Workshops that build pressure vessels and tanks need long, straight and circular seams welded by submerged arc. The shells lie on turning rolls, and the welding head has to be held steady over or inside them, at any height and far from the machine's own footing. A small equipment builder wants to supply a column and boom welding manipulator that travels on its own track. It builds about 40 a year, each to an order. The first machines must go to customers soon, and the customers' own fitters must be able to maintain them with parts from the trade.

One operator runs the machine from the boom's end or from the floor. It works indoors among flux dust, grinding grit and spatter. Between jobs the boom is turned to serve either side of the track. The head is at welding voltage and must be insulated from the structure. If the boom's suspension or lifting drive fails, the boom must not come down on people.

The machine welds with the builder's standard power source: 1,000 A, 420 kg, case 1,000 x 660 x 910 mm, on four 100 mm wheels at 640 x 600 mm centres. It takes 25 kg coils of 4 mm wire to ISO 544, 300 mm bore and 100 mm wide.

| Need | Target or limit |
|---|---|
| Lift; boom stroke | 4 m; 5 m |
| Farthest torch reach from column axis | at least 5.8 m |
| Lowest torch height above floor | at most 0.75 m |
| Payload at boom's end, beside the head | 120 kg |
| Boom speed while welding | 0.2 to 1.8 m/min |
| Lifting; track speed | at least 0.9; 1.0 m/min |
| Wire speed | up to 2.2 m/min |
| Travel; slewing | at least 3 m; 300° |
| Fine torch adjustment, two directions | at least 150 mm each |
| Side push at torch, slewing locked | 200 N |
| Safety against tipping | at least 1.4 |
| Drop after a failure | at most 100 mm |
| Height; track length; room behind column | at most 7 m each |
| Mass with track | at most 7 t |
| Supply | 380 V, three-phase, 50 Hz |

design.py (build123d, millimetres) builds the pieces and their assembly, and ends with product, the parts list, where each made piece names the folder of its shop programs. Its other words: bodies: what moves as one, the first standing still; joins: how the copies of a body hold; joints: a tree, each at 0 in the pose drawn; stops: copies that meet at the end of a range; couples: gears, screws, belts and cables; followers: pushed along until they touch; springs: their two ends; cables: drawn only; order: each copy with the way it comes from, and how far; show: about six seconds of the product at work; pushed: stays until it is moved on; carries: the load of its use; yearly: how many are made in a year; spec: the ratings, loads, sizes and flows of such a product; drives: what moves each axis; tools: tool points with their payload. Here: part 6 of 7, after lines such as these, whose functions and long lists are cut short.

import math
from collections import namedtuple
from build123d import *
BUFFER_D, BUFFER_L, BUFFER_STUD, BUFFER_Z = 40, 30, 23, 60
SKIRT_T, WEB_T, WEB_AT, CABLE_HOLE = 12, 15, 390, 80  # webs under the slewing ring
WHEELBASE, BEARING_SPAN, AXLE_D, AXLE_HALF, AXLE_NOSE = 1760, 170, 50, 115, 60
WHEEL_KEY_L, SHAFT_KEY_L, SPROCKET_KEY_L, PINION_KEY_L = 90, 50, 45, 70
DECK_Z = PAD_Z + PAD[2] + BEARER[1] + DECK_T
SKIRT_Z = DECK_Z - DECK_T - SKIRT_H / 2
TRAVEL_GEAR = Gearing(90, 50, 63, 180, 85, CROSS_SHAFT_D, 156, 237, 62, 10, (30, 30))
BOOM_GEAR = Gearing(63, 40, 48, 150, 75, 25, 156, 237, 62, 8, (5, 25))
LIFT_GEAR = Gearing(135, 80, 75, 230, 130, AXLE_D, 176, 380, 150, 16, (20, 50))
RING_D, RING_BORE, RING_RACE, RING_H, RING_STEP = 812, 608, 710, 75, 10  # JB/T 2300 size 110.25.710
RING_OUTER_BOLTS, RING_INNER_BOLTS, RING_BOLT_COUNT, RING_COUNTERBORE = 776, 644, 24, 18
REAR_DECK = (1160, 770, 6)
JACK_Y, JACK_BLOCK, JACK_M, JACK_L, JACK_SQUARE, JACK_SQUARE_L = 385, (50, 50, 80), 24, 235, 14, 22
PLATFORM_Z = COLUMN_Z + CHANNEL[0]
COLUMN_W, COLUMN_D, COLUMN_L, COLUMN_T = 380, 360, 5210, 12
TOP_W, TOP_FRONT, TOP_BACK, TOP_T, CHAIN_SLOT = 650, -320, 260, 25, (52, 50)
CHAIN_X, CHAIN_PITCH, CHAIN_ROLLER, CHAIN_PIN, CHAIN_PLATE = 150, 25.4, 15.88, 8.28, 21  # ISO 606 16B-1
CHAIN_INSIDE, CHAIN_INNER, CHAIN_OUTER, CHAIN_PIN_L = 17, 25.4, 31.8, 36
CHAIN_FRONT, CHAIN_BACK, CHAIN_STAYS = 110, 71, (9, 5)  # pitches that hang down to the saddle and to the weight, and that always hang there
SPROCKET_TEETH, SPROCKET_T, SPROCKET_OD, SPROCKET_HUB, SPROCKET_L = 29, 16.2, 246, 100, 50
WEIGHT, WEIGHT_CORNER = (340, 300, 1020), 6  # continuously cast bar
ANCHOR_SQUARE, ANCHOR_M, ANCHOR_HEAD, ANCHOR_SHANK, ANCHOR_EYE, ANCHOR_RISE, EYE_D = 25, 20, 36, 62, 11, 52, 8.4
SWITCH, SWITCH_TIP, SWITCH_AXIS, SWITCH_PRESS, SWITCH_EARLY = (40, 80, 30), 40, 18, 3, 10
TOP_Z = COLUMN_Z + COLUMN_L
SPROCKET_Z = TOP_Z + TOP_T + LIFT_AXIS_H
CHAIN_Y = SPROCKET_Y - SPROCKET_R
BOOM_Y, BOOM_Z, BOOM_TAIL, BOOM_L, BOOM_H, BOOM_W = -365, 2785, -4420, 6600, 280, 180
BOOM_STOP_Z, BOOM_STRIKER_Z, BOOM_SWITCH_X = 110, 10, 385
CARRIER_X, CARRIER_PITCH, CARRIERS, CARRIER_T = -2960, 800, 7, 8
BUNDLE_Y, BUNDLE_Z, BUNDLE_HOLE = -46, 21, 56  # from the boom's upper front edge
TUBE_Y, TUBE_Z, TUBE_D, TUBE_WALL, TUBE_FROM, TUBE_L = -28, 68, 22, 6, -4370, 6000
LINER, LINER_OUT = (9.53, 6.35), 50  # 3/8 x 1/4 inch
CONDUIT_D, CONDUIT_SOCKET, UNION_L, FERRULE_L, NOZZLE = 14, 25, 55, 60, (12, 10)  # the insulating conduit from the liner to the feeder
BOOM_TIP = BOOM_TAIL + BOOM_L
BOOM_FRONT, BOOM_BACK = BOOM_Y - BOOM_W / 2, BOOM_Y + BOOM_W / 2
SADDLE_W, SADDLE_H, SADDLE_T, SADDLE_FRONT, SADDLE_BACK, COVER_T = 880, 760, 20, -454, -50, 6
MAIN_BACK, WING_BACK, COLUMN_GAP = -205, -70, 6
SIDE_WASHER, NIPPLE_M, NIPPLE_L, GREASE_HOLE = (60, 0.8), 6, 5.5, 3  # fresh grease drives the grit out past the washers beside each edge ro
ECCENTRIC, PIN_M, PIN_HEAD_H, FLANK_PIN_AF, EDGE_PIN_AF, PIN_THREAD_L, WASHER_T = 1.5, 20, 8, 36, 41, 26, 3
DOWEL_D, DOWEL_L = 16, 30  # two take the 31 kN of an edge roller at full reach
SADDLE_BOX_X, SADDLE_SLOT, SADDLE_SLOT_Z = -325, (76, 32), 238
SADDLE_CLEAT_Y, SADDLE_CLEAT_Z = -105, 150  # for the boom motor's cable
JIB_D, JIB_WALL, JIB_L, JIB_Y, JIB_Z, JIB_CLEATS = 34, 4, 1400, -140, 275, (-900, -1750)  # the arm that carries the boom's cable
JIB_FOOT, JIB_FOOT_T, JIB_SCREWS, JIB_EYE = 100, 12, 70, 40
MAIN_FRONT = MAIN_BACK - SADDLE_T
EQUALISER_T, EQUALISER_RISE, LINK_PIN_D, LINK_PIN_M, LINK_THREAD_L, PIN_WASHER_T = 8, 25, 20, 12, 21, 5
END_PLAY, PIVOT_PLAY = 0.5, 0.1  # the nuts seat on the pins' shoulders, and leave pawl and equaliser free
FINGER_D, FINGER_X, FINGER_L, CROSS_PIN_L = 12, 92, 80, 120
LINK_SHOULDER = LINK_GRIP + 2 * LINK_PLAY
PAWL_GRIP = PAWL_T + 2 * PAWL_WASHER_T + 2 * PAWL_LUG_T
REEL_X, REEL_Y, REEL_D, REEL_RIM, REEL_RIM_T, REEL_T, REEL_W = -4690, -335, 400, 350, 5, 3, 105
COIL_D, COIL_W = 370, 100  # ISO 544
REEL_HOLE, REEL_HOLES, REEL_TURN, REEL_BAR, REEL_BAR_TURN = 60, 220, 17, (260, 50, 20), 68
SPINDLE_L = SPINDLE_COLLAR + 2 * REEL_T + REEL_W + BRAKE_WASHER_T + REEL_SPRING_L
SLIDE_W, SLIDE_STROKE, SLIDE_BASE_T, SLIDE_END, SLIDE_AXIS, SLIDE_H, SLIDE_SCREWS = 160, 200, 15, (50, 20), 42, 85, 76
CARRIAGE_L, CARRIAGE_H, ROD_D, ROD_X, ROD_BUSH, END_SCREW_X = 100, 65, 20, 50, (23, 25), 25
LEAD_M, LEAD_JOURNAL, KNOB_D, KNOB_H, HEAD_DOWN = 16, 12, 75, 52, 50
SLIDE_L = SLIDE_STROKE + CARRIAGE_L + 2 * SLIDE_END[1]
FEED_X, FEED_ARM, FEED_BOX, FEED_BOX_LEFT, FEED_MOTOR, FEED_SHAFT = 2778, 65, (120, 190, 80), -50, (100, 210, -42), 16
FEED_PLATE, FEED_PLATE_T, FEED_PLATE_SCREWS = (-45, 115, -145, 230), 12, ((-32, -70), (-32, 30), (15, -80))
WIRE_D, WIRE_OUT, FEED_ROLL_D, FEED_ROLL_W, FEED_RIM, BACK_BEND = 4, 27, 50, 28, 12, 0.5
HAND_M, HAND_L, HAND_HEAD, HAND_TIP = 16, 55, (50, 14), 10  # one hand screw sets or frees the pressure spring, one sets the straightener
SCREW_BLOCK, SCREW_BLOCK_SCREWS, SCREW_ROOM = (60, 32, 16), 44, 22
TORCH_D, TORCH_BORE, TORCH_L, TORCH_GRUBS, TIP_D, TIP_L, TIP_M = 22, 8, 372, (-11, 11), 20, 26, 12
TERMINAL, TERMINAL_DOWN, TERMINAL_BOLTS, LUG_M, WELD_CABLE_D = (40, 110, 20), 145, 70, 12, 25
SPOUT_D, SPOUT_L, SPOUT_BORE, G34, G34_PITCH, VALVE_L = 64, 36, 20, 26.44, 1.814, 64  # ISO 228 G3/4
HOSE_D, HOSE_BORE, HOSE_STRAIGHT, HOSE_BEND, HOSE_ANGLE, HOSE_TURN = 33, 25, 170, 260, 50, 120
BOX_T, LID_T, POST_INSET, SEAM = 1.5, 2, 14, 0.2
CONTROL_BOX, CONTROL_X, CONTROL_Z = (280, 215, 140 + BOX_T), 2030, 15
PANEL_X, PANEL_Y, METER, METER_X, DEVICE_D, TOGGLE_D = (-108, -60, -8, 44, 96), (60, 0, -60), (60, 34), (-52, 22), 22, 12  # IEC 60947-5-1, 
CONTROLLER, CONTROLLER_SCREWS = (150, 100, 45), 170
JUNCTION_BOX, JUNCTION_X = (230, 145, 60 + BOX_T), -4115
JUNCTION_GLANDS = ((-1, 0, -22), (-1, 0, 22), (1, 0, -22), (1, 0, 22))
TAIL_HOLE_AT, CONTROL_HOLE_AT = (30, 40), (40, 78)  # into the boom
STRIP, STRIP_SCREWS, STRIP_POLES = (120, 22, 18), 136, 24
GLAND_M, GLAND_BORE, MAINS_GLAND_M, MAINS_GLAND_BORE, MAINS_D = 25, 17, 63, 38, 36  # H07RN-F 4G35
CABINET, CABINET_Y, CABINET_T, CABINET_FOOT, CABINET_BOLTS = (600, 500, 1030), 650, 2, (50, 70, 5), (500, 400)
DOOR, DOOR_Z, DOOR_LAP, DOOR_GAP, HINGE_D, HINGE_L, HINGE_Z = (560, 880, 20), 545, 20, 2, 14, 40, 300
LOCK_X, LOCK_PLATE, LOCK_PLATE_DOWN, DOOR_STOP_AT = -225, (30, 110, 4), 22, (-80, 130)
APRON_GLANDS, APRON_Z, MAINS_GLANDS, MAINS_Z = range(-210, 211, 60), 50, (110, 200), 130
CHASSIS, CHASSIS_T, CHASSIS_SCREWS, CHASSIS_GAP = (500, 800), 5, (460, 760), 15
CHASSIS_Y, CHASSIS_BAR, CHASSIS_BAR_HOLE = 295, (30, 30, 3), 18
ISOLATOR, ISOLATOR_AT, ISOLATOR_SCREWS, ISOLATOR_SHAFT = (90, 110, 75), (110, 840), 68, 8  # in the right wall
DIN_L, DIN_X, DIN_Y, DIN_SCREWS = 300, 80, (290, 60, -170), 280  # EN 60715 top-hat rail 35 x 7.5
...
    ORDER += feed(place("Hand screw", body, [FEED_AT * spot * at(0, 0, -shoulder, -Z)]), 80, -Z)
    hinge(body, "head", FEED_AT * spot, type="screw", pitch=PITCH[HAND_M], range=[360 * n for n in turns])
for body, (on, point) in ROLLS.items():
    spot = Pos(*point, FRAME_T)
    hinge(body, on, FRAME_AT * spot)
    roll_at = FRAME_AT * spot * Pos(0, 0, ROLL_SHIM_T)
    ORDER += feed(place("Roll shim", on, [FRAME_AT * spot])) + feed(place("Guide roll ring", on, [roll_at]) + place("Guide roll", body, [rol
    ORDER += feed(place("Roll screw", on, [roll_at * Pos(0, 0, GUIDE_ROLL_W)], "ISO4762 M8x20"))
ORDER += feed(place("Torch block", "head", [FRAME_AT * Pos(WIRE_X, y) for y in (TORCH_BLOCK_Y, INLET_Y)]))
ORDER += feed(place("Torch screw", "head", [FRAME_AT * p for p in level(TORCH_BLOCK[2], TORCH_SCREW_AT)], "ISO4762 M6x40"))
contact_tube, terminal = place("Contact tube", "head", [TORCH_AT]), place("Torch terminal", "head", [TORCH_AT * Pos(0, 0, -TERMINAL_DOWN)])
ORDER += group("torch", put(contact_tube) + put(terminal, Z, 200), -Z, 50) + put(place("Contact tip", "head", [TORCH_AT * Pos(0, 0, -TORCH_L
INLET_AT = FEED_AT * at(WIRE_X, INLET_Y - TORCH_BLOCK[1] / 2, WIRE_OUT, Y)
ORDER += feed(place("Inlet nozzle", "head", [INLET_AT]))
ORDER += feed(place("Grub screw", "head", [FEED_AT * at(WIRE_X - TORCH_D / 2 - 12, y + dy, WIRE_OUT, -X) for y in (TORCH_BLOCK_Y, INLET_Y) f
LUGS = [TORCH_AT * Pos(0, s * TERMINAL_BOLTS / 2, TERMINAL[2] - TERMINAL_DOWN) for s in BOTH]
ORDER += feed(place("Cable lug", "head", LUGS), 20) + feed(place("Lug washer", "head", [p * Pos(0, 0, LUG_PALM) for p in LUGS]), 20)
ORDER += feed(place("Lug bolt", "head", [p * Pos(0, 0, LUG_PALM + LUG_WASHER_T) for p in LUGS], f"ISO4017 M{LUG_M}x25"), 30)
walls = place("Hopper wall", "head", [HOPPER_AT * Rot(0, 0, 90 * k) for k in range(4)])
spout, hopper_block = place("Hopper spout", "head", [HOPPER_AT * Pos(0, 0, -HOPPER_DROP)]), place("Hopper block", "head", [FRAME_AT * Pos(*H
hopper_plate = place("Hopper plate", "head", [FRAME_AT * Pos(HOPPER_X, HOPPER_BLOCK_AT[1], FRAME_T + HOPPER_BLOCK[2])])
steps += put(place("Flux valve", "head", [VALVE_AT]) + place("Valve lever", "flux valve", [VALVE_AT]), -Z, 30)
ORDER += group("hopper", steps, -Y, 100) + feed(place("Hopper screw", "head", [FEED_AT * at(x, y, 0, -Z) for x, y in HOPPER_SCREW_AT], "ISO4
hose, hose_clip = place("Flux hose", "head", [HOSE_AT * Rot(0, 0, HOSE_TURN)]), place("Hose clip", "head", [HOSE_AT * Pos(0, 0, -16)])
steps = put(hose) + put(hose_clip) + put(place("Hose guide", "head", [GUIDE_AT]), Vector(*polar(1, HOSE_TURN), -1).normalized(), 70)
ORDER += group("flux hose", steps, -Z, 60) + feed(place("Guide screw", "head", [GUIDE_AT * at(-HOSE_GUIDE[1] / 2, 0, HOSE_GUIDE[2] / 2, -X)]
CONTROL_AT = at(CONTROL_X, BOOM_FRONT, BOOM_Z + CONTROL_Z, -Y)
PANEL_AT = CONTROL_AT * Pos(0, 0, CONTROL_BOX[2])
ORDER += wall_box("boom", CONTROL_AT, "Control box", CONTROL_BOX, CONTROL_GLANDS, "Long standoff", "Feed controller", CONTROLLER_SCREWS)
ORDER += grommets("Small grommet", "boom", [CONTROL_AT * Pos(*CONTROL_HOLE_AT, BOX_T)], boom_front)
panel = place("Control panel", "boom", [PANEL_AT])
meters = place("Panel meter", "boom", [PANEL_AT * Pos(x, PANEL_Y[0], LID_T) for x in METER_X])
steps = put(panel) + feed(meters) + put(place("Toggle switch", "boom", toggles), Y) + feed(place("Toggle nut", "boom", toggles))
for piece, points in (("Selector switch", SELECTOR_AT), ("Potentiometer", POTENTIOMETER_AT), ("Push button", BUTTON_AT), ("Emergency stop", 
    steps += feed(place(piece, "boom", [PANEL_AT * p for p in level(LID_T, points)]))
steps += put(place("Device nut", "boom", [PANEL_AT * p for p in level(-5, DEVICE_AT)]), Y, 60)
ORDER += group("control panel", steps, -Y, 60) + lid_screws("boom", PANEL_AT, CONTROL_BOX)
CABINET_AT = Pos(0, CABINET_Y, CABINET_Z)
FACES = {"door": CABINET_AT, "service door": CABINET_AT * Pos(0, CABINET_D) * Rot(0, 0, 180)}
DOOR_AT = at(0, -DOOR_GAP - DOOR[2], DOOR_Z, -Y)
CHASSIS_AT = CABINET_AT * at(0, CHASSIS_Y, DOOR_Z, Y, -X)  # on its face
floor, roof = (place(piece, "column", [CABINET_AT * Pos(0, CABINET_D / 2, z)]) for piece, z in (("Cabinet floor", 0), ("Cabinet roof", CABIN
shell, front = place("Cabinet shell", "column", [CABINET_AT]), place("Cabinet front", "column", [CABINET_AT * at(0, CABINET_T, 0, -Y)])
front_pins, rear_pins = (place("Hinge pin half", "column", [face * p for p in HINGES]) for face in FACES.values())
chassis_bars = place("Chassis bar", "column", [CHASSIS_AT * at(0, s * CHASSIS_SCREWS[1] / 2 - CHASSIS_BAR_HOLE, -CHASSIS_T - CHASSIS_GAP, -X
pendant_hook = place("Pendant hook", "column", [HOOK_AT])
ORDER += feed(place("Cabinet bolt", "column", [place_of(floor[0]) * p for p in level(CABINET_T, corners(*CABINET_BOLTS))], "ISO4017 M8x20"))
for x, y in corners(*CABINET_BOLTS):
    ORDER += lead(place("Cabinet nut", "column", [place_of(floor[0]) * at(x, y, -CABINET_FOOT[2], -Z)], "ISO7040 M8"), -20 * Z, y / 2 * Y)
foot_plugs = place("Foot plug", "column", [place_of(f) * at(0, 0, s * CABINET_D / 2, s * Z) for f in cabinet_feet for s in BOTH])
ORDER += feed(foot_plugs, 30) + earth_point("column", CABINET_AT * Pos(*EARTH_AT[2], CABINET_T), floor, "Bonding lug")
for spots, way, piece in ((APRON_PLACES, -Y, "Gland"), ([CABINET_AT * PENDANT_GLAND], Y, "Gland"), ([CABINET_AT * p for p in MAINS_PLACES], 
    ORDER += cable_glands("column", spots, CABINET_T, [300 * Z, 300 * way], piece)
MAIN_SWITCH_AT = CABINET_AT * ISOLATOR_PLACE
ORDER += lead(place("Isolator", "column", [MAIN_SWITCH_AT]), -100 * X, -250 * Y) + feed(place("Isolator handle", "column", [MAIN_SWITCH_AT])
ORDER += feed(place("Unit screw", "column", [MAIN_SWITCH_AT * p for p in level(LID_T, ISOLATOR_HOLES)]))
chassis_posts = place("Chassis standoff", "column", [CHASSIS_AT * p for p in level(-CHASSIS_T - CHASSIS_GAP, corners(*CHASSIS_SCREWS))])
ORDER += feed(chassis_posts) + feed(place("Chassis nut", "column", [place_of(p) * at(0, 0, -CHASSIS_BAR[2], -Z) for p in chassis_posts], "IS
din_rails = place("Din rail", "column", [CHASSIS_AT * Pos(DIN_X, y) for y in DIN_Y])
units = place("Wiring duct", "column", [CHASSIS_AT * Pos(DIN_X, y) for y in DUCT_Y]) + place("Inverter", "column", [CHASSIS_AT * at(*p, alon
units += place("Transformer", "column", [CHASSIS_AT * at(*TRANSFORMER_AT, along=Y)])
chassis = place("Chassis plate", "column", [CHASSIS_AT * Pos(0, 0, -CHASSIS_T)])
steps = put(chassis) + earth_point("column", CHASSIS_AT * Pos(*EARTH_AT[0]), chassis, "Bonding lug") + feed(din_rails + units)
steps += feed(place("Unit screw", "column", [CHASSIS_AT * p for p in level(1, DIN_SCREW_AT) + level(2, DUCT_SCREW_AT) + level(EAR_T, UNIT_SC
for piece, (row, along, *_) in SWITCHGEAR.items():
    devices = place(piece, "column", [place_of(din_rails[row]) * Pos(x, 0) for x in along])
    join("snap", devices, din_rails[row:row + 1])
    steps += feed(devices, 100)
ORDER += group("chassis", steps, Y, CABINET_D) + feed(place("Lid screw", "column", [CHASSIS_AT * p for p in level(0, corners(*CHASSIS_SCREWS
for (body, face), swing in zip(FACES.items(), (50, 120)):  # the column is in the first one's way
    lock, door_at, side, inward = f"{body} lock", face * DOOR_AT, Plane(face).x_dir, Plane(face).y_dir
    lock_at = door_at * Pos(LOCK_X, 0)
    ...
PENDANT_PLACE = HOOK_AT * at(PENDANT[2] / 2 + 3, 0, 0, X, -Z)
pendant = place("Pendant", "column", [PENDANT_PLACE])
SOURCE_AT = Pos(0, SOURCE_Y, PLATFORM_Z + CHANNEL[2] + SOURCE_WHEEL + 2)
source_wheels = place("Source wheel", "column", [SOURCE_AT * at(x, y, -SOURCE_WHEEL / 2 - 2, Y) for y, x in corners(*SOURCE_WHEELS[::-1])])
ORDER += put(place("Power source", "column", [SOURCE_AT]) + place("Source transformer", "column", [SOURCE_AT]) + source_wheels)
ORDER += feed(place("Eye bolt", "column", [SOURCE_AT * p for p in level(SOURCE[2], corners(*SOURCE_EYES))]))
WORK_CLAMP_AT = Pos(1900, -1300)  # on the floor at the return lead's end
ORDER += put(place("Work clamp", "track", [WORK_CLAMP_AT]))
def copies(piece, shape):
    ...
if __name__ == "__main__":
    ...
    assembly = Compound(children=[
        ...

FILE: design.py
        *copies("Inlet nozzle", make_inlet_nozzle()),  # Inlet nozzle
        *copies("Contact tube", make_contact_tube()),  # Contact tube
        *copies("Torch terminal", make_torch_terminal()),  # Torch terminal
        *copies("Contact tip", make_contact_tip()),  # Contact tip
        *copies("Cable lug", make_cable_lug()),  # Cable lug
        *copies("Lug washer", make_lug_washer()),  # Lug washer
        *copies("Lug bolt", fastener(FASTENERS["Lug bolt"])),  # Lug bolt
        *copies("Hopper wall", make_hopper_wall()),  # Hopper wall
        *copies("Hopper spout", make_hopper_spout()),  # Hopper spout
        *copies("Hopper block", make_hopper_block()),  # Hopper block
        *copies("Hopper plate", make_hopper_plate()),  # Hopper plate
        *copies("Flux valve", make_flux_valve()),  # Flux valve
        *copies("Valve lever", make_valve_lever()),  # Valve lever
        *copies("Hopper screw", fastener(FASTENERS["Hopper screw"])),  # Hopper screw
        *copies("Flux hose", make_flux_hose()),  # Flux hose
        *copies("Hose clip", make_hose_clip()),  # Hose clip
        *copies("Hose guide", make_hose_guide()),  # Hose guide
        *copies("Guide screw", fastener(FASTENERS["Guide screw"])),  # Guide screw
        *copies("Control box", make_control_box()),  # Control box
        *copies("Long standoff", make_long_standoff()),  # Long standoff
        *copies("Feed controller", make_feed_controller()),  # Feed controller
        *copies("Control panel", make_control_panel()),  # Control panel
        *copies("Panel meter", make_panel_meter()),  # Panel meter
        *copies("Toggle switch", make_toggle_switch()),  # Toggle switch
        *copies("Toggle nut", make_toggle_nut()),  # Toggle nut
        *copies("Selector switch", make_selector_switch()),  # Selector switch
        *copies("Potentiometer", make_potentiometer()),  # Potentiometer
        *copies("Push button", make_push_button()),  # Push button
        *copies("Emergency stop", make_emergency_stop()),  # Emergency stop
        *copies("Device nut", make_device_nut()),  # Device nut
        *copies("Cabinet floor", make_cabinet_floor()),  # Cabinet floor
        *copies("Cabinet roof", make_cabinet_roof()),  # Cabinet roof
        *copies("Cabinet shell", make_cabinet_shell()),  # Cabinet shell
        *copies("Cabinet front", make_cabinet_front()),  # Cabinet front
        *copies("Cabinet door", make_cabinet_door()),  # Cabinet door
        *copies("Chassis bar", make_chassis_bar()),  # Chassis bar
        *copies("Pendant hook", make_pendant_hook()),  # Pendant hook
        *copies("Pendant", make_pendant()),  # Pendant
        *copies("Isolator", make_isolator()),  # Isolator
        *copies("Isolator handle", make_isolator_handle()),  # Isolator handle
        *copies("Hinge pin half", make_hinge_pin_half()),  # Hinge pin half
        *copies("Hinge socket half", make_hinge_socket_half()),  # Hinge socket half
        *copies("Cabinet bolt", fastener(FASTENERS["Cabinet bolt"])),  # Cabinet bolt
        *copies("Cabinet nut", fastener(FASTENERS["Cabinet nut"])),  # Cabinet nut
        *copies("Foot plug", make_foot_plug()),  # Foot plug
        *copies("Mains gland nut", make_mains_gland_nut()),  # Mains gland nut
        *copies("Mains gland", make_mains_gland()),  # Mains gland
        *copies("Chassis standoff", make_chassis_standoff()),  # Chassis standoff
        *copies("Chassis nut", fastener(FASTENERS["Chassis nut"])),  # Chassis nut
        *copies("Din rail", make_din_rail()),  # Din rail
        *copies("Wiring duct", make_wiring_duct()),  # Wiring duct
        *copies("Inverter", make_inverter()),  # Inverter
        *copies("Transformer", make_transformer()),  # Transformer
        *copies("Chassis plate", make_chassis_plate()),  # Chassis plate
        *copies("Distribution block", rail_device(*SWITCHGEAR["Distribution block"][2:])),  # Distribution block
        *copies("Source breaker", rail_device(*SWITCHGEAR["Source breaker"][2:])),  # Source breaker
        *copies("Drive breaker", rail_device(*SWITCHGEAR["Drive breaker"][2:])),  # Drive breaker
        *copies("Circuit breaker", rail_device(*SWITCHGEAR["Circuit breaker"][2:])),  # Circuit breaker
        *copies("Phase relay", rail_device(*SWITCHGEAR["Phase relay"][2:])),  # Phase relay
        *copies("Motor breaker", rail_device(*SWITCHGEAR["Motor breaker"][2:])),  # Motor breaker
        *copies("Contactor", rail_device(*SWITCHGEAR["Contactor"][2:])),  # Contactor
        *copies("Relay", rail_device(*SWITCHGEAR["Relay"][2:])),  # Relay
        *copies("Fuse holder", rail_device(*SWITCHGEAR["Fuse holder"][2:])),  # Fuse holder
        *copies("Terminal row", rail_device(*SWITCHGEAR["Terminal row"][2:])),  # Terminal row
        *copies("Lock body", make_lock_body()),  # Lock body
        *copies("Lock spindle", make_lock_spindle()),  # Lock spindle
        *copies("Lock tongue", make_lock_tongue()),  # Lock tongue
        *copies("Tongue screw", fastener(FASTENERS["Tongue screw"])),  # Tongue screw
        *copies("Source wheel", make_source_wheel()),  # Source wheel
        *copies("Power source", make_power_source()),  # Power source
        *copies("Source transformer", make_source_transformer()),  # Source transformer
        *copies("Eye bolt", make_eye_bolt()),  # Eye bolt
        *copies("Work clamp", make_work_clamp()),  # Work clamp
    ])

# ================================================================ The product
S235, S355, C45, DC01 = "mild steel S235", "structural steel S355", "steel C45", "steel DC01"
CASE_STEEL, FREE_STEEL, ALLOY_STEEL = "case-hardening steel 16MnCr5", "free-cutting steel 11SMnPb30", "alloy steel 42CrMo4"
BLUE, DECK_BLUE, WELDER_BLUE, GREY, GREEN, BROWN, DARK = "#0b4168 paint", "#35505f paint", "#22508f paint", "#8f9184 paint", "#1f4034 paint", "#43302a paint", "#2b2a2c paint"
MADE = {
    (S235, BROWN): "Tie, Brace, Track stop, Track cam, Wheel tray, Tray bar, Chock, Socket flange, Arm socket, Socket gusset, Slide base, Slide end",
    (S235, DECK_BLUE): "Deck, Deck hatch, Side skirt, Switch skirt, End skirt, Bearer, Cross web, Long web, Motor hanger, Lifting hook, Ring seat, Platform beam, Rear deck, Cabinet foot, Jack block, Slew stop peg",
    (S235, BLUE): "Bearing pad, Foot plate, Column hatch, Foot gusset, Column front, Column back, Column left, Column right, Cable cleat, Stop block, Top plate, Top strap, Top gusset, Pedestal, "
                  "Weight rest, Drive plate, Saddle side, Saddle cap, Saddle shelf, Saddle web, Saddle cover, Housing base, Front cheek, Rear cheek, "
                  "Boom front, Boom back, Boom flange, Diaphragm, Boom end, Cable carrier, Cable arm, Cable arm foot, Cable eye, Reel base, Reel arm, Head plate",
    (S235, DARK): "Feeder plate, Jack pad",
    (S355, DARK): "Safety rack, Wire tube",
    (S355, BROWN): "Rail hook",
    (S355, BLUE): "Slew dog, Saddle plate, Pawl lug",
    (S235, GREEN): "Reel cheek, Reel rim, Reel bar",
    (S235, GREY): "Hopper spout, Hopper block, Hopper plate, Chassis bar, Pendant hook",
    (S235, "zinc steel"): "Chassis plate, Hose guide, Striker, Pin washer, Pinion washer, Slew stop lever, Straightener frame, Pressure lever, Straightener arm, Screw block, Conduit stay",
    (S355, "blackened steel"): "Draw bar, Draw yoke, Equaliser, Chain shackle",
    (C45, "steel"): "Flanged wheel, Plain wheel, Idle axle, Driven axle, Cross shaft, Coupling, Rack, Lead screw, Reel spindle",
    (C45, "blackened steel"): "Column rail, Boom rail, Head arm, Jack screw, Chain anchor",
    (ALLOY_STEEL, "steel"): "Sprocket shaft, Pinion, Link pin, Pawl",
    (CASE_STEEL, "steel"): "Edge roller, Flank roller, Feed roll",
    (CASE_STEEL, "blackened steel"): "Edge pin, Flank pin",
    (FREE_STEEL, "blackened steel"): "Wire post, Hand screw",
    ("hardened shaft steel", "bright steel"): "Slide rod",
    ("stainless steel 304", "stainless steel"): "Catch plunger",
    ("stainless steel 420", "stainless steel"): "Pawl pin",
    ("cast iron", DARK): "Counterweight, Carriage, Reel hub",
    (DC01, BLUE): "Junction box, Tail box, Junction lid",
    (DC01, WELDER_BLUE): "Control box",
    (DC01, GREEN): "Reel drum",
    (DC01, GREY): "Control panel, Cabinet shell, Cabinet roof, Cabinet floor, Cabinet front, Cabinet door, Hopper wall",
    ("galvanised steel DX51D", "zinc steel"): "Bearing shim",
    ("spring steel", "steel"): "Catch spring, Reel spring, Feed spring",
    ("aluminium 6061-T6", "aluminium"): "Slide knob",
    ("aluminium 5052-H32", "aluminium"): "Name plate",
    ("phosphor bronze", "bronze"): "Plunger bush, Pawl washer, Side washer",
    ("brass C360", "brass"): "Torch block",
    ("copper", "copper"): "Contact tube, Contact tip, Torch terminal",
    ("acetal (POM)", "white plastic"): "Weight shoe, Brake washer",
    ("phenolic laminate", "#5a2a1c plastic"): "Insulator, Insulating bush, Spindle bush",
}


def thread(m, spot, length, male=False, pitch=None):
    """From a place down its z axis."""
    return {"male": male, "d": m, "pitch": pitch or PITCH[m], "from": list(spot.position), "to": list((spot * Pos(0, 0, -length)).position)}


def bought(name, material, finish, grams, *threads):
    return {"bought": name, "material": material, "finish": finish, "grams": grams, **({"threads": list(threads)} if threads else {})}


def gear_motor_parts(name, label, kilograms):
    parts = (("gear case", "cast iron", BLUE), ("motor", "aluminium", BLUE), ("motor cowl", "mild steel", BLUE), ("worm wheel", "bronze", "bronze"), ("worm", "steel", "steel"), ("rotor", "steel", "steel"))
    return {f"{name} {part}": bought(label, material, finish, 1000 * kg) for (part, material, finish), kg in zip(parts, kilograms)}


def standoff_part(length):
    return bought(f"hexagon standoff M5 x {length:g}, male-female", "steel", "zinc steel", round(0.68 * length), thread(5, Pos(), 8, True), thread(5, Pos(0, 0, length), 12))


def panel_device(name, finish):
    return bought(name, "PA6", finish, 45, thread(DEVICE_D, Pos(), 12, True, 1))


LIFT_UNIT = "brake gear motor 380 V 1.5 kW 1420 rpm, frame 90, with double worm reducer 80/135, 1000:1, spring brake 16 N m"
PILLOW = "housed ball bearing unit P210, shaft 50, 57.2 high, bolts 159 apart"
SLEWING = "crossed roller slewing bearing 110.25.710, 608 x 812 x 75, sealed"
WELDER = "submerged arc welding power source MZ-1000, 380 V, 200 to 1000 A, on wheels"
FEEDER = "wire feed worm gear motor 42 V DC 100 W, 16 rpm, 20 N m"
LIMIT, GUIDE_ROLL, VALVE = "limit switch with roller plunger, 24 V 3 A, IP65", "grooved track roller, ball bearing LFR50/8-6, 8 x 24 x 11", "ball valve G3/4 with hose tail 25"
HINGE, LOCK = "weld-on lift-off hinge 14 x 80", "quarter-turn cabinet lock with handle, 22 mm"
PIECES = {
    **{name: {"folder": name.lower().replace(" ", "_"), "material": material, "finish": finish} for (material, finish), names in MADE.items() for name in names.split(", ")},
    **{name: {"bought": standard} for name, standard in FASTENERS.items()},
    **gear_motor_parts("Travel", "inverter gear motor 380 V 0.75 kW 1400 rpm, frame 80, with double worm reducer 50/90, 900:1", (14, 7, 0.3, 5, 2, 2.5)),
    **gear_motor_parts("Boom", "inverter gear motor 380 V 0.55 kW 1400 rpm, frame 80, with double worm reducer 40/63, 125:1", (7, 6, 0.3, 2, 1, 2.2)),
    **gear_motor_parts("Lift", LIFT_UNIT, (68, 13, 0.8, 15, 7, 4.5)),
    "Lift brake": bought(LIFT_UNIT, "steel", "blackened steel", 3500),
    "Rail": bought("light rail GB 11264, 22 kg/m, Q235, 6 m, drilled for fish plates", S235, BROWN, 133800),
    "Pillow block": bought(PILLOW, "cast iron", BLUE, 2450),
    "Pillow ring": bought(PILLOW, "bearing steel 100Cr6", "bright steel", 351, *(thread(8, p * Pos(0, 0, -1.7), 6.3) for p in INSERT_GRUBS)),
    "Pillow bolt": bought(FASTENERS["Pillow bolt"], "steel", "zinc steel", 110, thread(16, Pos(), 40, True)),
    "Wheel key": bought(f"parallel key DIN 6885 A 14 x 9 x {WHEEL_KEY_L}", C45, "steel", 86),
    "Sprocket key": bought(f"parallel key DIN 6885 A 14 x 9 x {SPROCKET_KEY_L}", C45, "steel", 42),
    "Shaft key": bought(f"parallel key DIN 6885 A 10 x 8 x {SHAFT_KEY_L}", C45, "steel", 30),
    "Pinion key": bought(f"parallel key DIN 6885 A 8 x 7 x {PINION_KEY_L}", C45, "steel", 30),
    "Slewing outer ring": bought(SLEWING, ALLOY_STEEL, "blackened steel", 55000),
    "Slewing inner ring": bought(SLEWING, ALLOY_STEEL, "blackened steel", 55000, *(thread(16, p, 35) for p in level(RING_H, bolt_circle(RING_INNER_BOLTS, RING_BOLT_COUNT)))),
    "Sprocket": bought("sprocket 16B-1, 29 teeth, bore 50, keyway 14, hardened teeth", C45, "steel", 6800, thread(10, at(-SPROCKET_HUB / 2, 0, SPROCKET_SCREW_Z, -X), 25)),
    "Chain": bought("roller chain 16B-1, 193 pitches", "steel", "blackened steel", 2030),
    "Chain end": bought("connecting link for roller chain 16B-1", "steel", "blackened steel", 65),
    "Edge needle bearing": bought("drawn cup needle bearing HK3038, 30 x 37 x 38", "bearing steel 100Cr6", "bright steel", 70),
    "Flank needle bearing": bought("drawn cup needle bearing HK2524-2RS, 25 x 32 x 24, sealed", "bearing steel 100Cr6", "bright steel", 44),
    "Limit switch": bought(LIMIT, "zinc", DARK, 220),
    "Switch plunger": bought(LIMIT, "stainless steel", "steel", 30),
    "Wire coil": bought("coil of copper-coated welding wire 4 mm, 25 kg", "steel", "copper", 25000),
    "Rod bush": bought("wrapped bush 20 x 23 x 25, PTFE lined", "bronze", "bronze", 19),
    "Feed motor": bought(FEEDER, "aluminium", DARK, 7500, *(thread(6, p, 14) for p in level(0, FEED_PLATE_SCREWS)), *(thread(10, at(x, y, -FEED_BOX[2], -Z), 17) for x, y in FEEDER_GRUBS)),
    "Feed shaft": bought(FEEDER, "steel", "steel", 600),
    "Guide roll ring": bought(GUIDE_ROLL, "bearing steel 100Cr6", "steel", 8),
    "Guide roll": bought(GUIDE_ROLL, "bearing steel 100Cr6", "bright steel", 17),
    "Slew stop screw": bought("shoulder screw 20 x 20, M16, ISO 7379", "steel", "blackened steel", 163, thread(16, Pos(), 27, True)),
    "Flux hose": {**bought("flux hose 25 x 33", "rubber", "grey rubber", 190), "tube": HOSE_D},
    "Hose clip": bought("worm drive hose clip 25 to 40", "stainless steel", "stainless steel", 14),
    "Foot plug": bought("end plug for tube 70 x 50 x 5", "rubber", "black rubber", 22),
    "Arm plug": bought("end plug for tube 34 x 4", "rubber", "black rubber", 13),
    "Lever screw": bought("shoulder screw 8 x 10, M6, ISO 7379", "steel", "blackened steel", 12, thread(6, Pos(), 11, True)),
    "Cable lug": bought("crimp cable lug 185 mm2, M12", "copper", "copper", 190),
    "Flux valve": bought(VALVE, "brass", "brass", 260, thread(G34, Pos(0, 0, VALVE_L / 2), SPOUT_THREAD, pitch=G34_PITCH)),
    "Valve lever": bought(VALVE, "brass", DARK, 90),
    "Gland": bought("cable gland M25 x 1.5", "PA6", "grey plastic", 14, thread(GLAND_M, Pos(), 9, True, 1.5)),
    "Gland nut": bought("gland lock nut M25 x 1.5", "PA6", "grey plastic", 2, thread(GLAND_M, Pos(0, 0, 5), 5, pitch=1.5)),
    "Mains gland": bought("cable gland M63 x 1.5, for 34 to 44", "PA6", "black plastic", 130, thread(MAINS_GLAND_M, Pos(), 9, True, 1.5)),
    "Mains gland nut": bought("gland lock nut M63 x 1.5", "PA6", "black plastic", 8, thread(MAINS_GLAND_M, Pos(0, 0, 5), 5, pitch=1.5)),
    "Long standoff": standoff_part(CONTROL_BOX[2] - BOX_T),

    "Short standoff": standoff_part(JUNCTION_BOX[2] - BOX_T),
    "Chassis standoff": standoff_part(CHASSIS_GAP),
    "Terminal strip": bought(f"spring clamp terminal strip, {STRIP_POLES} poles, 400 V 18 A", "PA6 V0", "black plastic", 70),
    "Feed controller": bought("wire feed controller 42 V 5 A, enclosed", "aluminium", "aluminium", 650),
    "Toggle switch": bought("lever switch with 12 mm bush, 24 V 6 A", "PA6", "chrome", 25, thread(TOGGLE_D, Pos(0, 0, 7), 9, True, 0.75)),
    "Toggle nut": bought("panel nut M12 x 0.75", "brass", "chrome", 1.4, thread(TOGGLE_D, Pos(0, 0, 3), 3, pitch=0.75)),
    "Selector switch": panel_device("selector switch 22 mm, 24 V 3 A", "black plastic"),
    "Potentiometer": panel_device("panel potentiometer 22 mm with knob, 4k7", "black plastic"),
    "Push button": panel_device("push button 22 mm, 24 V 3 A", "green plastic"),
    "Emergency stop": panel_device("emergency stop button 22 mm, 24 V 3 A, latching", "red plastic"),
    "Device nut": bought("panel nut M22 x 1", "zinc", "zinc", 8, thread(DEVICE_D, Pos(0, 0, 5), 5, pitch=1)),
    "Panel meter": bought("digital panel meter 60 x 34, snap-in", "ABS V0", "black plastic", 40),
    "Earth stud": bought("weld stud M6 x 12", "steel", "copper", 3, thread(EARTH_M, Pos(0, 0, EARTH_L), EARTH_L - EARTH_T, True)),
    "Earth lug": bought("ring terminal 6 mm2, M6", "copper", "zinc", 4),
    "Hinge pin half": bought(HINGE, S235, GREY, 60),
    "Hinge socket half": bought(HINGE, S235, GREY, 42),
    "Lock body": bought(LOCK, "zinc", "chrome", 50, thread(DEVICE_D, Pos(), 12, True, 1)),
    "Lock spindle": bought(LOCK, "zinc", "chrome", 90, thread(5, at(0, 0, TONGUE_Z - 2.8, -Z), 12)),
    "Lock tongue": bought("cam for a quarter-turn lock, 48 long, 8 square", "steel", "zinc steel", 25),
    "Din rail": bought(f"top-hat rail EN 60715, 35 x 7.5 x {DIN_L}", "steel", "zinc steel", 105),
    "Wiring duct": bought("slotted wiring duct 40 x 60 x 300", "PVC", "grey plastic", 100),
    "Inverter": bought("frequency inverter 380 V 0.75 kW 2.5 A", "PC-ABS V0", "black plastic", 1300),
    "Transformer": bought("control transformer 380 V to 24 V, 100 VA", "steel", DARK, 2200),
    "Isolator": bought("rotary isolator switch for wall mounting, 3 poles, 380 V 125 A", "PA6 V0", "black plastic", 750, *(thread(5, p, 12) for p in level(-CABINET_T, ISOLATOR_HOLES))),
    "Isolator handle": bought("padlockable rotary handle, 90 x 90", "PA6 V0", "red plastic", 110),
    "Distribution block": bought("distribution terminal block, 3 poles, 380 V 125 A", "PA6 V0", "grey plastic", 300),
    "Pendant": bought("pendant control station 24 V 3 A, IP65, with emergency stop, 6 buttons, selector and speed knob", "PP", "yellow plastic", 1100),
    "Bonding lug": bought("ring terminal 16 mm2, M6", "copper", "zinc", 7),
    "Track buffer": bought(f"rubber stop buffer {BUFFER_D} x {BUFFER_L} with steel stud M8 x {BUFFER_STUD}", "rubber", "black rubber", 65, thread(8, Pos(), BUFFER_STUD, True)),
    "Grease nipple": bought("grease nipple DIN 71412 A, M6", "steel", "zinc steel", 3, thread(NIPPLE_M, Pos(), NIPPLE_L, True)),
    "Knob bearing": bought("needle thrust bearing AXK 1226 with two washers AS 1226, 12 x 26 x 4", "bearing steel 100Cr6", "bright steel", 10),
    "Conduit union": bought("push-in union for wire conduit, 3/8 inch to 14", "PA6", "black plastic", 18),
    "Cable tie": bought("cable tie 4.8 x 300", "PA6", "white plastic", 2),
    "Inlet nozzle": bought("end fitting for wire conduit 14, with nozzle, 22 shank", "brass", "brass", 155),
    "Circuit breaker": bought("circuit breaker, 2 poles, 380 V 0.5 A", "PA6 V0", "white plastic", 220),
    "Motor breaker": bought("motor circuit breaker 380 V, 2.5 to 4 A", "PA6 V0", "grey plastic", 260),
    "Phase relay": bought("phase sequence relay 380 V", "PA6 V0", "white plastic", 110),
    "Contactor": bought("contactor 380 V 18 A, coil 24 V", "PA6 V0", "white plastic", 330),
    "Relay": bought("relay with socket, coil 24 V, 4 changeovers", "PA6 V0", "black plastic", 90),
    "Power source": bought(WELDER, "steel", WELDER_BLUE, 85000, *(thread(12, p, 20) for p in level(SOURCE[2], corners(*SOURCE_EYES)))),
    "Source transformer": bought(WELDER, "steel", DARK, 330000),
    "Source wheel": bought(WELDER, "cast iron", DARK, 1200),
    "Eye bolt": bought("eye bolt DIN 580 M12", "steel", "zinc steel", 180, thread(12, Pos(), 20, True)),
    "Finger": bought(f"half-length grooved pin ISO 8741, {FINGER_D} x {FINGER_L}", "steel", "steel", 70),
    "Cross pin": bought(f"half-length grooved pin ISO 8741, {FINGER_D} x {CROSS_PIN_L}", "steel", "steel", 88),
    "Housing dowel": bought(f"grooved pin ISO 8740, {DOWEL_D} x {DOWEL_L}", "steel", "steel", 47),
    "Large grommet": bought("push-in cable bush for an 80 hole", "rubber", "black rubber", 19),
    "Column grommet": bought("push-in cable bush for a 40 hole", "rubber", "black rubber", 9),
    "Small grommet": bought("push-in cable bush for a 26 hole", "rubber", "black rubber", 5),
    "Carrier grommet": bought("edge protection strip for 8 plate, 207 long", "rubber", "black rubber", 7),
    "Gland plug": bought("blanking plug for a cable gland M25", "rubber", "black rubber", 6),
    "Wire liner": bought("PTFE tube 3/8 x 1/4 inch, 6.1 m", "PTFE", "white plastic", 520),
    "Liner clip": bought("crimp ring for 3/8 inch tube, 12.7 x 8", "copper", "copper", 4),
    "Lug washer": bought("conical washer DIN 6796, M12, drawn flat", "steel", "blackened steel", 12),
    "Source breaker": bought("circuit breaker, 3 poles, 380 V 100 A, curve D", "PA6 V0", "white plastic", 500),
    "Drive breaker": bought("circuit breaker, 3 poles, 380 V 16 A, curve C", "PA6 V0", "white plastic", 330),
    "Fuse holder": bought("rail fuse holder with fuse 10 x 38, 4 A", "PA6 V0", "white plastic", 65),
    "Work clamp": bought("screw clamp for a welding return lead, 1000 A", "brass", "brass", 1900),
    "Roll shim": bought("shim ring DIN 988, 8 x 14 x 1.5", "steel", "steel", 1.2),
    "Terminal row": bought("row of 24 rail terminal blocks, 800 V", "PA6 V0", "grey plastic", 450),
}
for name, threads in {  # threads that the shop cuts
    "Edge pin": [thread(PIN_M, Pos(0, 0, EDGE_PIN_STEPS[3]), EDGE_PIN_STEPS[3] - EDGE_PIN_STEPS[2], True), thread(NIPPLE_M, NIPPLE_AT, NIPPLE_L + 2.5)],
    "Flank pin": [thread(PIN_M, Pos(0, 0, FLANK_PIN_L), PIN_THREAD_L, True)],
    "Link pin": [thread(LINK_PIN_M, at(0, 0, LINK_SHOULDER, -Z), LINK_THREAD_L, True)],
    "Pawl pin": [thread(LINK_PIN_M, at(0, 0, PAWL_GRIP + END_PLAY, -Z), LINK_THREAD_L, True)],
    "Jack block": [thread(JACK_M, Pos(0, 0, JACK_BLOCK[2]), JACK_BLOCK[2])],
    "Jack screw": [thread(JACK_M, Pos(0, 0, JACK_L - JACK_SQUARE_L), JACK_L - JACK_SQUARE_L, True)],
    "Counterweight": [thread(ANCHOR_M, p, 45) for p in level(WEIGHT[2] / 2, pair(2 * CHAIN_X))],
    "Chain anchor": [thread(ANCHOR_M, Pos(0, 0, ANCHOR_EYE - ANCHOR_HEAD), ANCHOR_SHANK, True)],
    "Carriage": [thread(LEAD_M, at(0, -CARRIAGE_L / 2, SLIDE_AXIS, -Y), 0.4 * CARRIAGE_L)],
    "Lead screw": [thread(LEAD_M, Pos(0, 0, SLIDE_L / 2 - SLIDE_END[1]), SLIDE_L - 2 * SLIDE_END[1], True)],
    "Hand screw": [thread(HAND_M, Pos(), HAND_L, True)],
    "Screw block": [thread(HAND_M, Pos(0, 0, SCREW_BLOCK[2]), SCREW_BLOCK[2])],
    "Reel spindle": [thread(16, at(0, 0, SPINDLE_L, -Z), REEL_BAR[2] + 4, True)],
    "Reel bar": [thread(16, Pos(0, 0, REEL_BAR[2]), REEL_BAR[2])],
    "Contact tube": [thread(TIP_M, at(0, 0, -TORCH_L, -Z), 18)],
    "Contact tip": [thread(TIP_M, at(up=-Z), 14, True)],
    "Hopper spout": [thread(G34, at(0, 0, -SPOUT_L, -Z), SPOUT_THREAD + 6, True, G34_PITCH)],
}.items():
    PIECES[name]["threads"] = threads


def cable_through(d, stations, finish):
    """Each station is a body, a point and the cable's way there."""
    return {"d": d, "finish": finish, "through": [[body, [round(v, 1) for v in point], [round(v, 3) for v in way.normalized()]] for body, point, way in stations]}


def cable(d, *route, finish="black rubber"):
    """A route lists the corners. A name among them is the body that carries those after it, and a number their bend radius."""
    stations, body, bend = [], None, 3.5 * d
    for item in route:
        if isinstance(item, str):
            body = item
        elif isinstance(item, (int, float)):
            bend = item
        else:
            stations.append((body, Vector(item), bend))
    through = [(*stations[0][:2], stations[1][1] - stations[0][1])]
    for (_, before, _), (body, corner, bend), (_, after, _) in zip(stations, stations[1:], stations[2:]):
        come, go = corner - before, after - corner
        cut = min(max(bend * math.tan(math.radians(come.get_angle(go)) / 2), 1), 0.49 * come.length, 0.49 * go.length)
        through += [(body, corner - come.normalized() * cut, come), (body, corner + go.normalized() * cut, go)]
    through.append((*stations[-1][:2], stations[-1][1] - stations[-2][1]))
    return cable_through(d, through, finish)


def local(spot, *points):
    return [(spot * Pos(*point)).position for point in points]


def from_cabinet(gland, beside=0):
    """From the terminal row, under the chassis and out through a gland below the front door."""
    x, z = APRON_GLANDS[gland] + beside, CABINET_Z + APRON_Z
    return ["column", *local(CHASSIS_AT, *((DIN_X - 0.4 * x, DIN_Y[2], out) for out in (48, 160))), (x, CABINET_Y + CHASSIS_Y + 160, z), (x, CABINET_Y - 110, z)]


def to_terminals(x, out, row=0):
    return ["column", *local(CHASSIS_AT, (x, DIN_Y[2] + row, out), (x, DIN_Y[2] + row, 48))]


def under_chassis(x, z):
    return ["column", *local(CABINET_AT, (x, 120, z), (x, CHASSIS_Y + 100, z))]


def through_ring(x, dz=0):
    """In at the column's foot, and down through the slewing ring."""
    return [(x, 330, CABINET_Z), (x, 290, COLUMN_CABLE_Z + dz), (x, -dz, COLUMN_CABLE_Z + dz), "trolley", (x, -dz, SKIRT_Z)]


def from_box(spot, gland, beside=0):
    """From the terminal strip to the mouth of a gland in a junction box's end."""
    end, _, along = JUNCTION_GLANDS[gland]
    return local(spot, (end * 24, along / 4 + beside, STRIP[2] + 2), (end * 75, along + beside, 0.55 * JUNCTION_BOX[2]))


def coil(x, y, z, w, h, turns, rise):
    return [(x + i * w / 2, y + j * h / 2, z + rise * k / 4) for k, (i, j) in enumerate(turns * [(-1, -1), (1, -1), (1, 1), (-1, 1)])]


def loom(k, duct, *ends):
    """From one unit on the chassis through a duct to another."""
    y, out, route = DUCT_Y[duct] + 6 * (k % 3 - 1), 18 + 3 * (k % 8), []
    for copy in ends:
        x, row, _ = (CHASSIS_AT.inverse() * place_of(copy)).position
        piece = copy.rpartition("-")[0]
        if piece in SWITCHGEAR:
            slot = DIN_X + 10 + 20 * (math.floor((x - DIN_X + 1) / 20) + (k % 9 - 4 if piece == "Terminal row" else 0))
            leg = [(slot, row + math.copysign(SWITCHGEAR[piece][3] / 2, y - row), out), (slot, y, out)]
        else:
            side, riser = (INVERTER if piece == "Inverter" else TRANSFORMER)[1] / 2, DIN_X - DIN_L / 2 - 20 - 6 * (k % 3)
            leg = [(x + side, row, out), (riser, row, out), (riser, y, out)]
        route += leg[::-1] if route else leg
    return cable(4, "column", *local(CHASSIS_AT, *dict.fromkeys(route)))


def earth_wire(body, sheet, rise, *route):
    lug, d = EARTHS[sheet]
    axis, bend = d / 2 + 1.2, EARTH_REACH + 4 * d
    return cable(d, body, *local(lug, (EARTH_REACH, 0, axis), (bend, 0, axis), (bend, 0, rise)), *route, finish=EARTH)


def welding_cable(s, lug):
    r = WELD_CABLE_D / 2 + 0.2
    y, z, low = BOOM_FRONT + BUNDLE_Y + r * s, BOOM_TOP + BUNDLE_Z - r, BOOM_Z - BOOM_H / 2
    return cable(WELD_CABLE_D, "column", *local(SOURCE_AT, (SOURCE[0] / 2, 40 * s - 200, 90), (SOURCE[0] / 2 + 160, 40 * s - 200, 90)), 250, (660 - 25 * s, -1330 + 40 * s, 420),
                 "track", (560 - 25 * s, -1350, r + 1), *((x, 25 * s - out, r + 1) for x, out in ((100, 1700), (-750, 1650), (-1300, 1200), (-1850, 1080))),
                 (-2200, 20 * s - 900, 190), "boom", 1500, (-2600, 16 * s - 680, 560), 80, (CARRIER_X - 95, y, z), (850, y, z), (1100, y + 18, low), (BOOM_TIP - 30, y + 18, low),
                 250, *local(lug, (-300, 0, LUG_AXIS), (-LUG_REACH, 0, LUG_AXIS)))


def return_lead(s):
    """Its slack for travel and slew lies in three turns on the floor, beside the work clamp"""
    turns = coil(-800, -300, 14, 700 + 32 * s, -600 - 32 * s, 4, WELD_CABLE_D + 1)[1:-2]
    return cable(WELD_CABLE_D, "column", *local(SOURCE_AT, (SOURCE[0] / 2, 20 * s - 60, 90), (SOURCE[0] / 2 + 220, 20 * s - 60, 90)), 250, (740, 20 * s - 1130, 420),
                 "track", (760, 20 * s - 1180, 14), *local(WORK_CLAMP_AT, *turns, (-250, 16 * s, 14), (-50, 16 * s, 14)))


CLEAT_Y, WAY_Z, JIB_CABLE_Z, TUBE_AT = COLUMN_D / 2 + 20, BOOM_Z + SADDLE_SLOT_Z, BOOM_Z + JIB_Z - JIB_EYE, place_of(wire_tube[0])
BOX_Y, SWITCH_Y, SWITCH_END = MAIN_BACK + 0.55 * JUNCTION_BOX[2], MAIN_FRONT - SWITCH_AXIS, SWITCH[1] + 12
OUTER_X, INNER_X = (SADDLE_BOX_X + along for _, _, along in JUNCTION_GLANDS[:2])
CONTROL_Y, CONTROL_CABLE_Z, GLAND_OUT = BOOM_FRONT + BUNDLE_Y, BOOM_TOP + BUNDLE_Z + 10, 0.55 * CONTROL_BOX[2]
EARTH = "green and yellow plastic"
LOOMS = [(0, "Distribution block-1", unit) for unit in ("Drive breaker-1", "Circuit breaker-1")] + [(0, "Circuit breaker-1", "Transformer-1")]
LOOMS += [(0, "Drive breaker-1", unit) for unit in ("Contactor-1", "Phase relay-1")] + [(2, "Transformer-1", "Fuse holder-1"), (1, "Fuse holder-1", "Terminal row-1")]
LOOMS += [(0, "Contactor-1", unit) for unit in ("Motor breaker-1", "Inverter-1", "Inverter-2", "Phase relay-1")] + [(0, "Motor breaker-1", f"Contactor-{k}") for k in (2, 3)]
LOOMS += [(1, unit, "Terminal row-1") for unit in ("Inverter-1", "Inverter-2", "Contactor-1", "Contactor-2", "Contactor-3", "Relay-1", "Relay-2")] + [(2, "Transformer-1", "Terminal row-1")]
PANEL_LEADS = [(*p, LID_T - deep) for points, deep in ((DEVICE_AT[::-1], 42), (TOGGLE_AT[::-1], 24), ([(x, PANEL_Y[0]) for x in METER_X], 30)) for p in points]
PANEL_LEADS += [(-20, CONTROLLER[1] / 2 - 7, CONTROLLER[2] + BOX_T - CONTROL_BOX[2])]
# The conduit bows out in front of the slides, with slack for their strokes, and comes down to the feeder at the coil's own radius
CONDUIT = [("boom", *local(place_of(union[0]), (0, 0, UNION_L - 2 * CONDUIT_SOCKET)), X), ("boom", *local(place_of(carriers[-1]), (TUBE_Y, TUBE_Z, 30)), X),
           ("cross carriage", Vector(BOOM_TIP + 60, BOOM_Y - 230, BOOM_TOP + 125), X + 0.15 * Z), *(("head", *local(STAY_AT * STAY_EYE_AT, (0, 0, z)), X) for z in (-20, 4)),
           *(("head", *local(INLET_AT, (0, 0, z)), -Z) for z in (FERRULE_L + 5, FERRULE_L - CONDUIT_SOCKET))]
WIRE_FROM_REEL = cable(WIRE_D, "boom", 400, (REEL_X, REEL_Y - 75, BOOM_Z + COIL_D / 2 + 3), (REEL_X + 130, REEL_Y - 85, BOOM_TOP + TUBE_Z), *local(TUBE_AT, (0, 0, -LINER_OUT - 60), (0, 0, -LINER_OUT)))
WIRE = [*((body, point, Vector(way)) for body, point, way in WIRE_FROM_REEL["through"]), *CONDUIT, ("head", *local(TORCH_AT, (0, 0, -TORCH_L - TIP_L - 25)), -Z)]
MOTOR_CABLE_X, REAR_DECK_Z = 15 - INNER_W / 2, PLATFORM_Z + REAR_DECK[2]
SOURCE_FEED_X = -SADDLE_W / 2 - MAINS_D / 2 - 15  # the power source's feed passes beside the lowered saddle
CABLES = [
    *(cable(CHAIN_INNER, body, (x, y, low + CHAIN_PITCH + CHAIN_PLATE / 2), "column", (x, y, SPROCKET_Z - stays * CHAIN_PITCH - CHAIN_PLATE / 2), finish="blackened steel")
      for x in (-CHAIN_X, CHAIN_X) for body, y, low, stays in (("draw bar", CHAIN_Y, SHACKLE_Z, CHAIN_STAYS[0]), ("counterweight", 0, ANCHOR_Z, CHAIN_STAYS[1] + 0.5))),
    # mains, 4 x 35 mm2, with its slack coiled on the deck; and the feed to the power source
    cable(MAINS_D, "track", 200, (-2300, 1500, 19), (-1300, 1350, 19), "trolley", (-1120, 1120, DECK_Z + 60), *coil(-850, 660, DECK_Z + 19, 460, 500, 2, 38), "column", 120, (-900, 560, 620),
          *local(CABINET_AT * MAINS_PLACES[0], (0, 0, 290), (0, 0, ISOLATOR[2] / 2 - CABINET_W)), *local(MAIN_SWITCH_AT, (0, -ISOLATOR[1] / 2, -ISOLATOR[2] / 2))),
    cable(MAINS_D, "column", *local(CHASSIS_AT, (45, DIN_Y[0] - 35, 62), (45, DIN_Y[1], 150), (230, DIN_Y[2], 160), (230, 90 - DOOR_Z, 160)), *local(CABINET_AT, (60, CHASSIS_Y, 90)),
          *local(CABINET_AT * MAINS_PLACES[1], (0, 0, -200), (0, 0, 210)), (-490, 800, PLATFORM_Z + 30), (SOURCE_FEED_X, -300, PLATFORM_Z + 25),
          *local(SOURCE_AT, (SOURCE_FEED_X, SOURCE[1] / 2 + 130, 90), (SOURCE_FEED_X, SOURCE[1] / 2, 90))),
    # isolator to distribution block, and on to the source breaker
    cable(10, "column", *local(MAIN_SWITCH_AT, *((0, ISOLATOR[1] / 2 + up, -ISOLATOR[2] / 2) for up in (0, 95))), *local(CHASSIS_AT, (-25, DIN_Y[0] + 155, 30), (-25, DIN_Y[0] + 41, 30))),
    cable(10, "column", *local(CHASSIS_AT, (-25, DIN_Y[0] - 31, 53), (-25, DIN_Y[0] - 31, 130), (45, DIN_Y[0] + 31, 130), (45, DIN_Y[0] + 31, 53))),
    # the pendant's 10 m, coiled on the rear deck
    cable(14, "column", *to_terminals(-20, 150, 12)[:0:-1], *local(CABINET_AT * PENDANT_GLAND, (0, 0, -130), (0, 0, 110)), *coil(450, 850, REAR_DECK_Z + 8, 220, -560, 6, 14.5),
          *local(PENDANT_PLACE, (0, PENDANT_END - 110, 0), (0, PENDANT_END, 0))),
    # the power source's stop circuit
    cable(10, *from_cabinet(0), (-510, 440, PLATFORM_Z + 60), (-510, -300, PLATFORM_Z + 60), *local(SOURCE_AT, (-470, SOURCE[1] / 2 + 130, 140), (-470, SOURCE[1] / 2, 140))),
    # travel motor, down through the slewing ring
    cable(12, *from_cabinet(5), *through_ring(0), (250, 2 * CABLE_HOLE, SKIRT_Z),
          (WHEELBASE / 2 - TRAVEL_GEAR.stage - 0.76 * TRAVEL_GEAR.motor_d, 2 * CABLE_HOLE, SKIRT_Z)),
    # the travel's limit switches
    *(cable(6, *from_cabinet(6, 4 * s), *through_ring(10 * s), (4 * s, WEB_AT - 40, SKIRT_Z + 3), (4 * s, WEB_AT + 60, SKIRT_Z + 3),
            *local(spot, *((0, -SWITCH_END - up, SWITCH_AXIS) for up in (50, 0)))) for s, spot in zip(BOTH, TRAVEL_SWITCHES)),
    # lift motor with its brake, and the lift's limit switches, up the column's back
    cable(14, *from_cabinet(4), (22, CLEAT_Y, CABINET_Z + APRON_Z), (22, CLEAT_Y, TOP_Z - 250), (0, TOP_BACK + 60, TOP_Z - 60),
          *local(LIFT_AT * motor_axis(LIFT_GEAR), *((0.76 * LIFT_GEAR.motor_d + out, 0, LIFT_GEAR.flange + 90) for out in (110, 0)))),
    *(cable(7, *from_cabinet(3, 4 * s), (10 * s - 10, CLEAT_Y, CABINET_Z + APRON_Z), (10 * s - 10, CLEAT_Y, z - 80),
            (10 * s - 10, COLUMN_D / 2 + 5, z), *((-COLUMN_W / 2 - SWITCH_AXIS, y, z) for y in (COLUMN_D / 2 + 5, LIFT_SWITCH_Y + SWITCH_END)))
      for s, z in zip(BOTH, LIFT_SWITCH_Z)),
    # the saddle's 24 V signals, 24 cores; the slack for the lift lies on the platform
    cable(16, *from_cabinet(1), *coil(0, 530, PLATFORM_Z + 50, 700, 140, 2, -17), (-330, 150, PLATFORM_Z + 20), (-310, 0, 1000),
          "saddle", (INNER_X, -20, BOOM_Z - 240), (INNER_X, BOX_Y, BOOM_Z - 210), *from_box(SADDLE_BOX_AT, 1)[::-1]),
    # boom motor: a screened cable of its own, unbroken from the inverter, tied along the same loop
    cable(12, *from_cabinet(2), *coil(0, 530, PLATFORM_Z + 66, 660, 110, 2, -17), (-350, 150, PLATFORM_Z + 36), (-326, 0, 1000),
          "saddle", (INNER_X - 16, -20, BOOM_Z - 330), *((MOTOR_CABLE_X, SADDLE_CLEAT_Y, BOOM_Z + s * SADDLE_SLOT_Z) for s in BOTH), (SADDLE_BOX_X, SADDLE_CLEAT_Y, WAY_Z),
          (SADDLE_BOX_X, BOOM_BACK, WAY_Z), (-INNER_X, BOOM_BACK, WAY_Z), (-INNER_X, BOX_Y, WAY_Z),
          *local(DRIVE_AT * motor_axis(BOOM_GEAR), *((0.65 * BOOM_GEAR.motor_d, 0, BOOM_GEAR.flange + out) for out in (0, 45)))),
    # the slack chain switch, and the boom's limit switches
    cable(9, "saddle", *from_box(SADDLE_BOX_AT, 3), (INNER_X, BOX_Y, WAY_Z), (INNER_X, SWITCH_Y, WAY_Z), *local(SLACK_SWITCH_AT, *((0, -SWITCH_END - down, SWITCH_AXIS) for down in (38, 0)))),
    *(cable(6, "saddle", *from_box(SADDLE_BOX_AT, 2, 4 * s), (OUTER_X + 4 * s, BOX_Y, WAY_Z), (OUTER_X + 4 * s, BOOM_BACK, WAY_Z), (OUTER_X + 15 * s, BOOM_BACK - 10, WAY_Z + 24),
            (s * BOOM_SWITCH_X, SWITCH_Y, WAY_Z + 24), (s * BOOM_SWITCH_X, SWITCH_Y, BOOM_Z + BOOM_SWITCH_Z + SWITCH_END)) for s in BOTH),
    # the head's buttons: from the saddle over the cable arm, in a loop to the tail box, and on inside the boom
    cable(16, "saddle", *from_box(SADDLE_BOX_AT, 0), (OUTER_X, BOX_Y, BOOM_Z - 210), (-380, -20, BOOM_Z - 240), 200, (-395, -60, 1060), (-800, JIB_Y, 1060), 60, (-800, JIB_Y, JIB_CABLE_Z),
          (-1820, JIB_Y, JIB_CABLE_Z), 2500, (-2080, JIB_Y, 1300), (-2760, -300, 300), "boom", (-3480, -450, 520), (-3900, -490, 1600), 200,
          *local(TAIL_BOX_AT, (0, -220, 0.55 * JUNCTION_BOX[2]), (0, -50, 0.55 * JUNCTION_BOX[2]), (0, 0, STRIP[2] + 8))),
    cable(10, "boom", *local(TAIL_BOX_AT, (TAIL_HOLE_AT[0], -5, STRIP[2]), (TAIL_HOLE_AT[0], -20, 52), (*TAIL_HOLE_AT, 52), (*TAIL_HOLE_AT, -BOOM_W / 2)),
          (CONTROL_X - 400, BOOM_Y, BOOM_Z + TAIL_HOLE_AT[1]), *local(CONTROL_AT, (*CONTROL_HOLE_AT, -BOOM_W / 2), (*CONTROL_HOLE_AT, 60), (*STOP_BUTTON_AT[0], 60)),
          *local(PANEL_AT, (*STOP_BUTTON_AT[0], -40))),
    # welding current, 2 x 185 mm2, and two such leads back from the work
    *(welding_cable(s, lug) for s, lug in zip(BOTH, LUGS)),
    *(return_lead(s) for s in BOTH),
    # the power source's control cable, with a spare turn tied up on the boom
    cable(14, "column", *local(SOURCE_AT * Pos(*SOURCE_PLUG), (-30, 0, 0), (-30, 0, -520)), 250, (-490, -1410, 790), (-330, -1400, 330), "track", (-200, -1250, 8), (-870, -1090, 8), (-1800, -1010, 8),
          (-2200, -830, 215), "boom", 1500, (-2660, -630, 600), 50, (CARRIER_X - 110, CONTROL_Y, CONTROL_CABLE_Z), (-1480, CONTROL_Y, CONTROL_CABLE_Z), 110,
          (-1460, CONTROL_Y - 45, BOOM_Z + 90), (-1520, CONTROL_Y - 30, BOOM_Z - 80), (-1750, CONTROL_Y - 30, BOOM_Z - 80), (-1720, CONTROL_Y - 35, CONTROL_CABLE_Z + 15), 50,
          (-1450, CONTROL_Y, CONTROL_CABLE_Z), (CARRIER_AT[-1] + 40, CONTROL_Y, CONTROL_CABLE_Z),
          *local(CONTROL_AT, (-60, 210, GLAND_OUT), (-60, 70, GLAND_OUT), (-60, 30, CONTROLLER[2] + 6)), finish="grey rubber"),
    # wire feed motor
    cable(10, "boom", *local(CONTROL_AT, (60, -30, CONTROLLER[2] + 4), (60, -70, GLAND_OUT)), 120, *local(CONTROL_AT, (60, -330, GLAND_OUT)),
          "head", *local(FEED_AT, *((FEED_BOX_LEFT - FEED_MOTOR[1] + 25, FEED_MOTOR[2] - FEED_MOTOR[0] / 2 - down, -FEED_BOX[2] / 2) for down in (110, 0)))),

    # the doors' emergency stops, with slack for their swing, and the looms from the switchgear into the ducts
    cable(6, "door", *local(FACES["door"] * DOOR_AT, (*DOOR_STOP_AT, -42), (*DOOR_STOP_AT, -80), (210, -250, -80)), *under_chassis(215, 85), *to_terminals(-36, 100, 12)),
    cable(6, "service door", *local(FACES["service door"] * DOOR_AT, (*DOOR_STOP_AT, -42), (*DOOR_STOP_AT, -80), (30, -50, -30), (200, 60, -45)), *to_terminals(195, 120)),
    *(loom(k, *ends) for k, ends in enumerate(LOOMS)),
    # earth: the mains cable's core to the terminal row, and from there or from a box's terminals a wire to each stud
    cable(10, "column", *local(CABINET_AT * MAINS_PLACES[0], (0, 0, -20), (0, 0, -200)), *under_chassis(130, 85), *to_terminals(-30, 130), finish=EARTH),
    earth_wire("column", "Chassis plate-1", 100, *to_terminals(-35, 100, -14)),
    earth_wire("column", "Cabinet floor-1", 110, *to_terminals(172, 110, -14)),
    earth_wire("door", "Cabinet door-1", 60, *under_chassis(200, 85), *to_terminals(-22, 90, -14)),
    earth_wire("service door", "Cabinet door-2", 70, "column", *local(CHASSIS_AT, (100, DUCT_Y[2], 130)), *to_terminals(187, 110, -14)),
    earth_wire("column", "Cabinet foot-2", 45, *from_cabinet(7, 4)[:0:-1]),
    earth_wire("trolley", "Cross web-2", 60, *((x, 2 * CABLE_HOLE, SKIRT_Z + 12) for x in (WEB_AT + 68, 250)), (0, 11, SKIRT_Z + 12),
               "column", *through_ring(0, -11)[2::-1], *from_cabinet(7, -4)[:0:-1]),
    earth_wire("saddle", "Junction box-1", 38, *local(SADDLE_BOX_AT, (-6, 0, 40), (-6, 0, STRIP[2] - 5))),
    earth_wire("boom", "Tail box-1", 48, *local(TAIL_BOX_AT, (-30, 0, 48), (-30, 0, STRIP[2] - 5))),
    earth_wire("boom", "Control box-1", 65, *local(CONTROL_AT, (0, -42, 68), (0, -42, BOX_T + CONTROLLER[2]))),
    # behind the head's panel, from the stop button to each switch, knob and meter, and on to the feed controller
    *(cable(3, "boom", *local(PANEL_AT, (a[0] + 3, a[1], a[2]), (a[0] + 3, a[1], -58), (b[0] - 3, b[1], -58), (b[0] - 3, b[1], b[2]))) for a, b in zip(PANEL_LEADS, PANEL_LEADS[1:])),
    # the welding wire, and its insulating conduit
    cable_through(WIRE_D, WIRE, "copper"),
    cable_through(CONDUIT_D, CONDUIT, "black plastic"),
]


def spring(copy, length, start, end):
    return {"copy": copy, "from": [start, list(place_of(copy).position)], "to": [end, list((place_of(copy) * Pos(0, 0, length)).position)]}


def stops(joint, travel, *pairs):
    return [{"joint": joint, "at": end, "between": list(between)} for end, between in zip(travel, pairs)]


product = {
    "name": "Column and boom welding manipulator, 4 x 5 m, on a rail trolley",
    "yearly": 40,
    "pieces": PIECES,

    "bodies": BODIES,
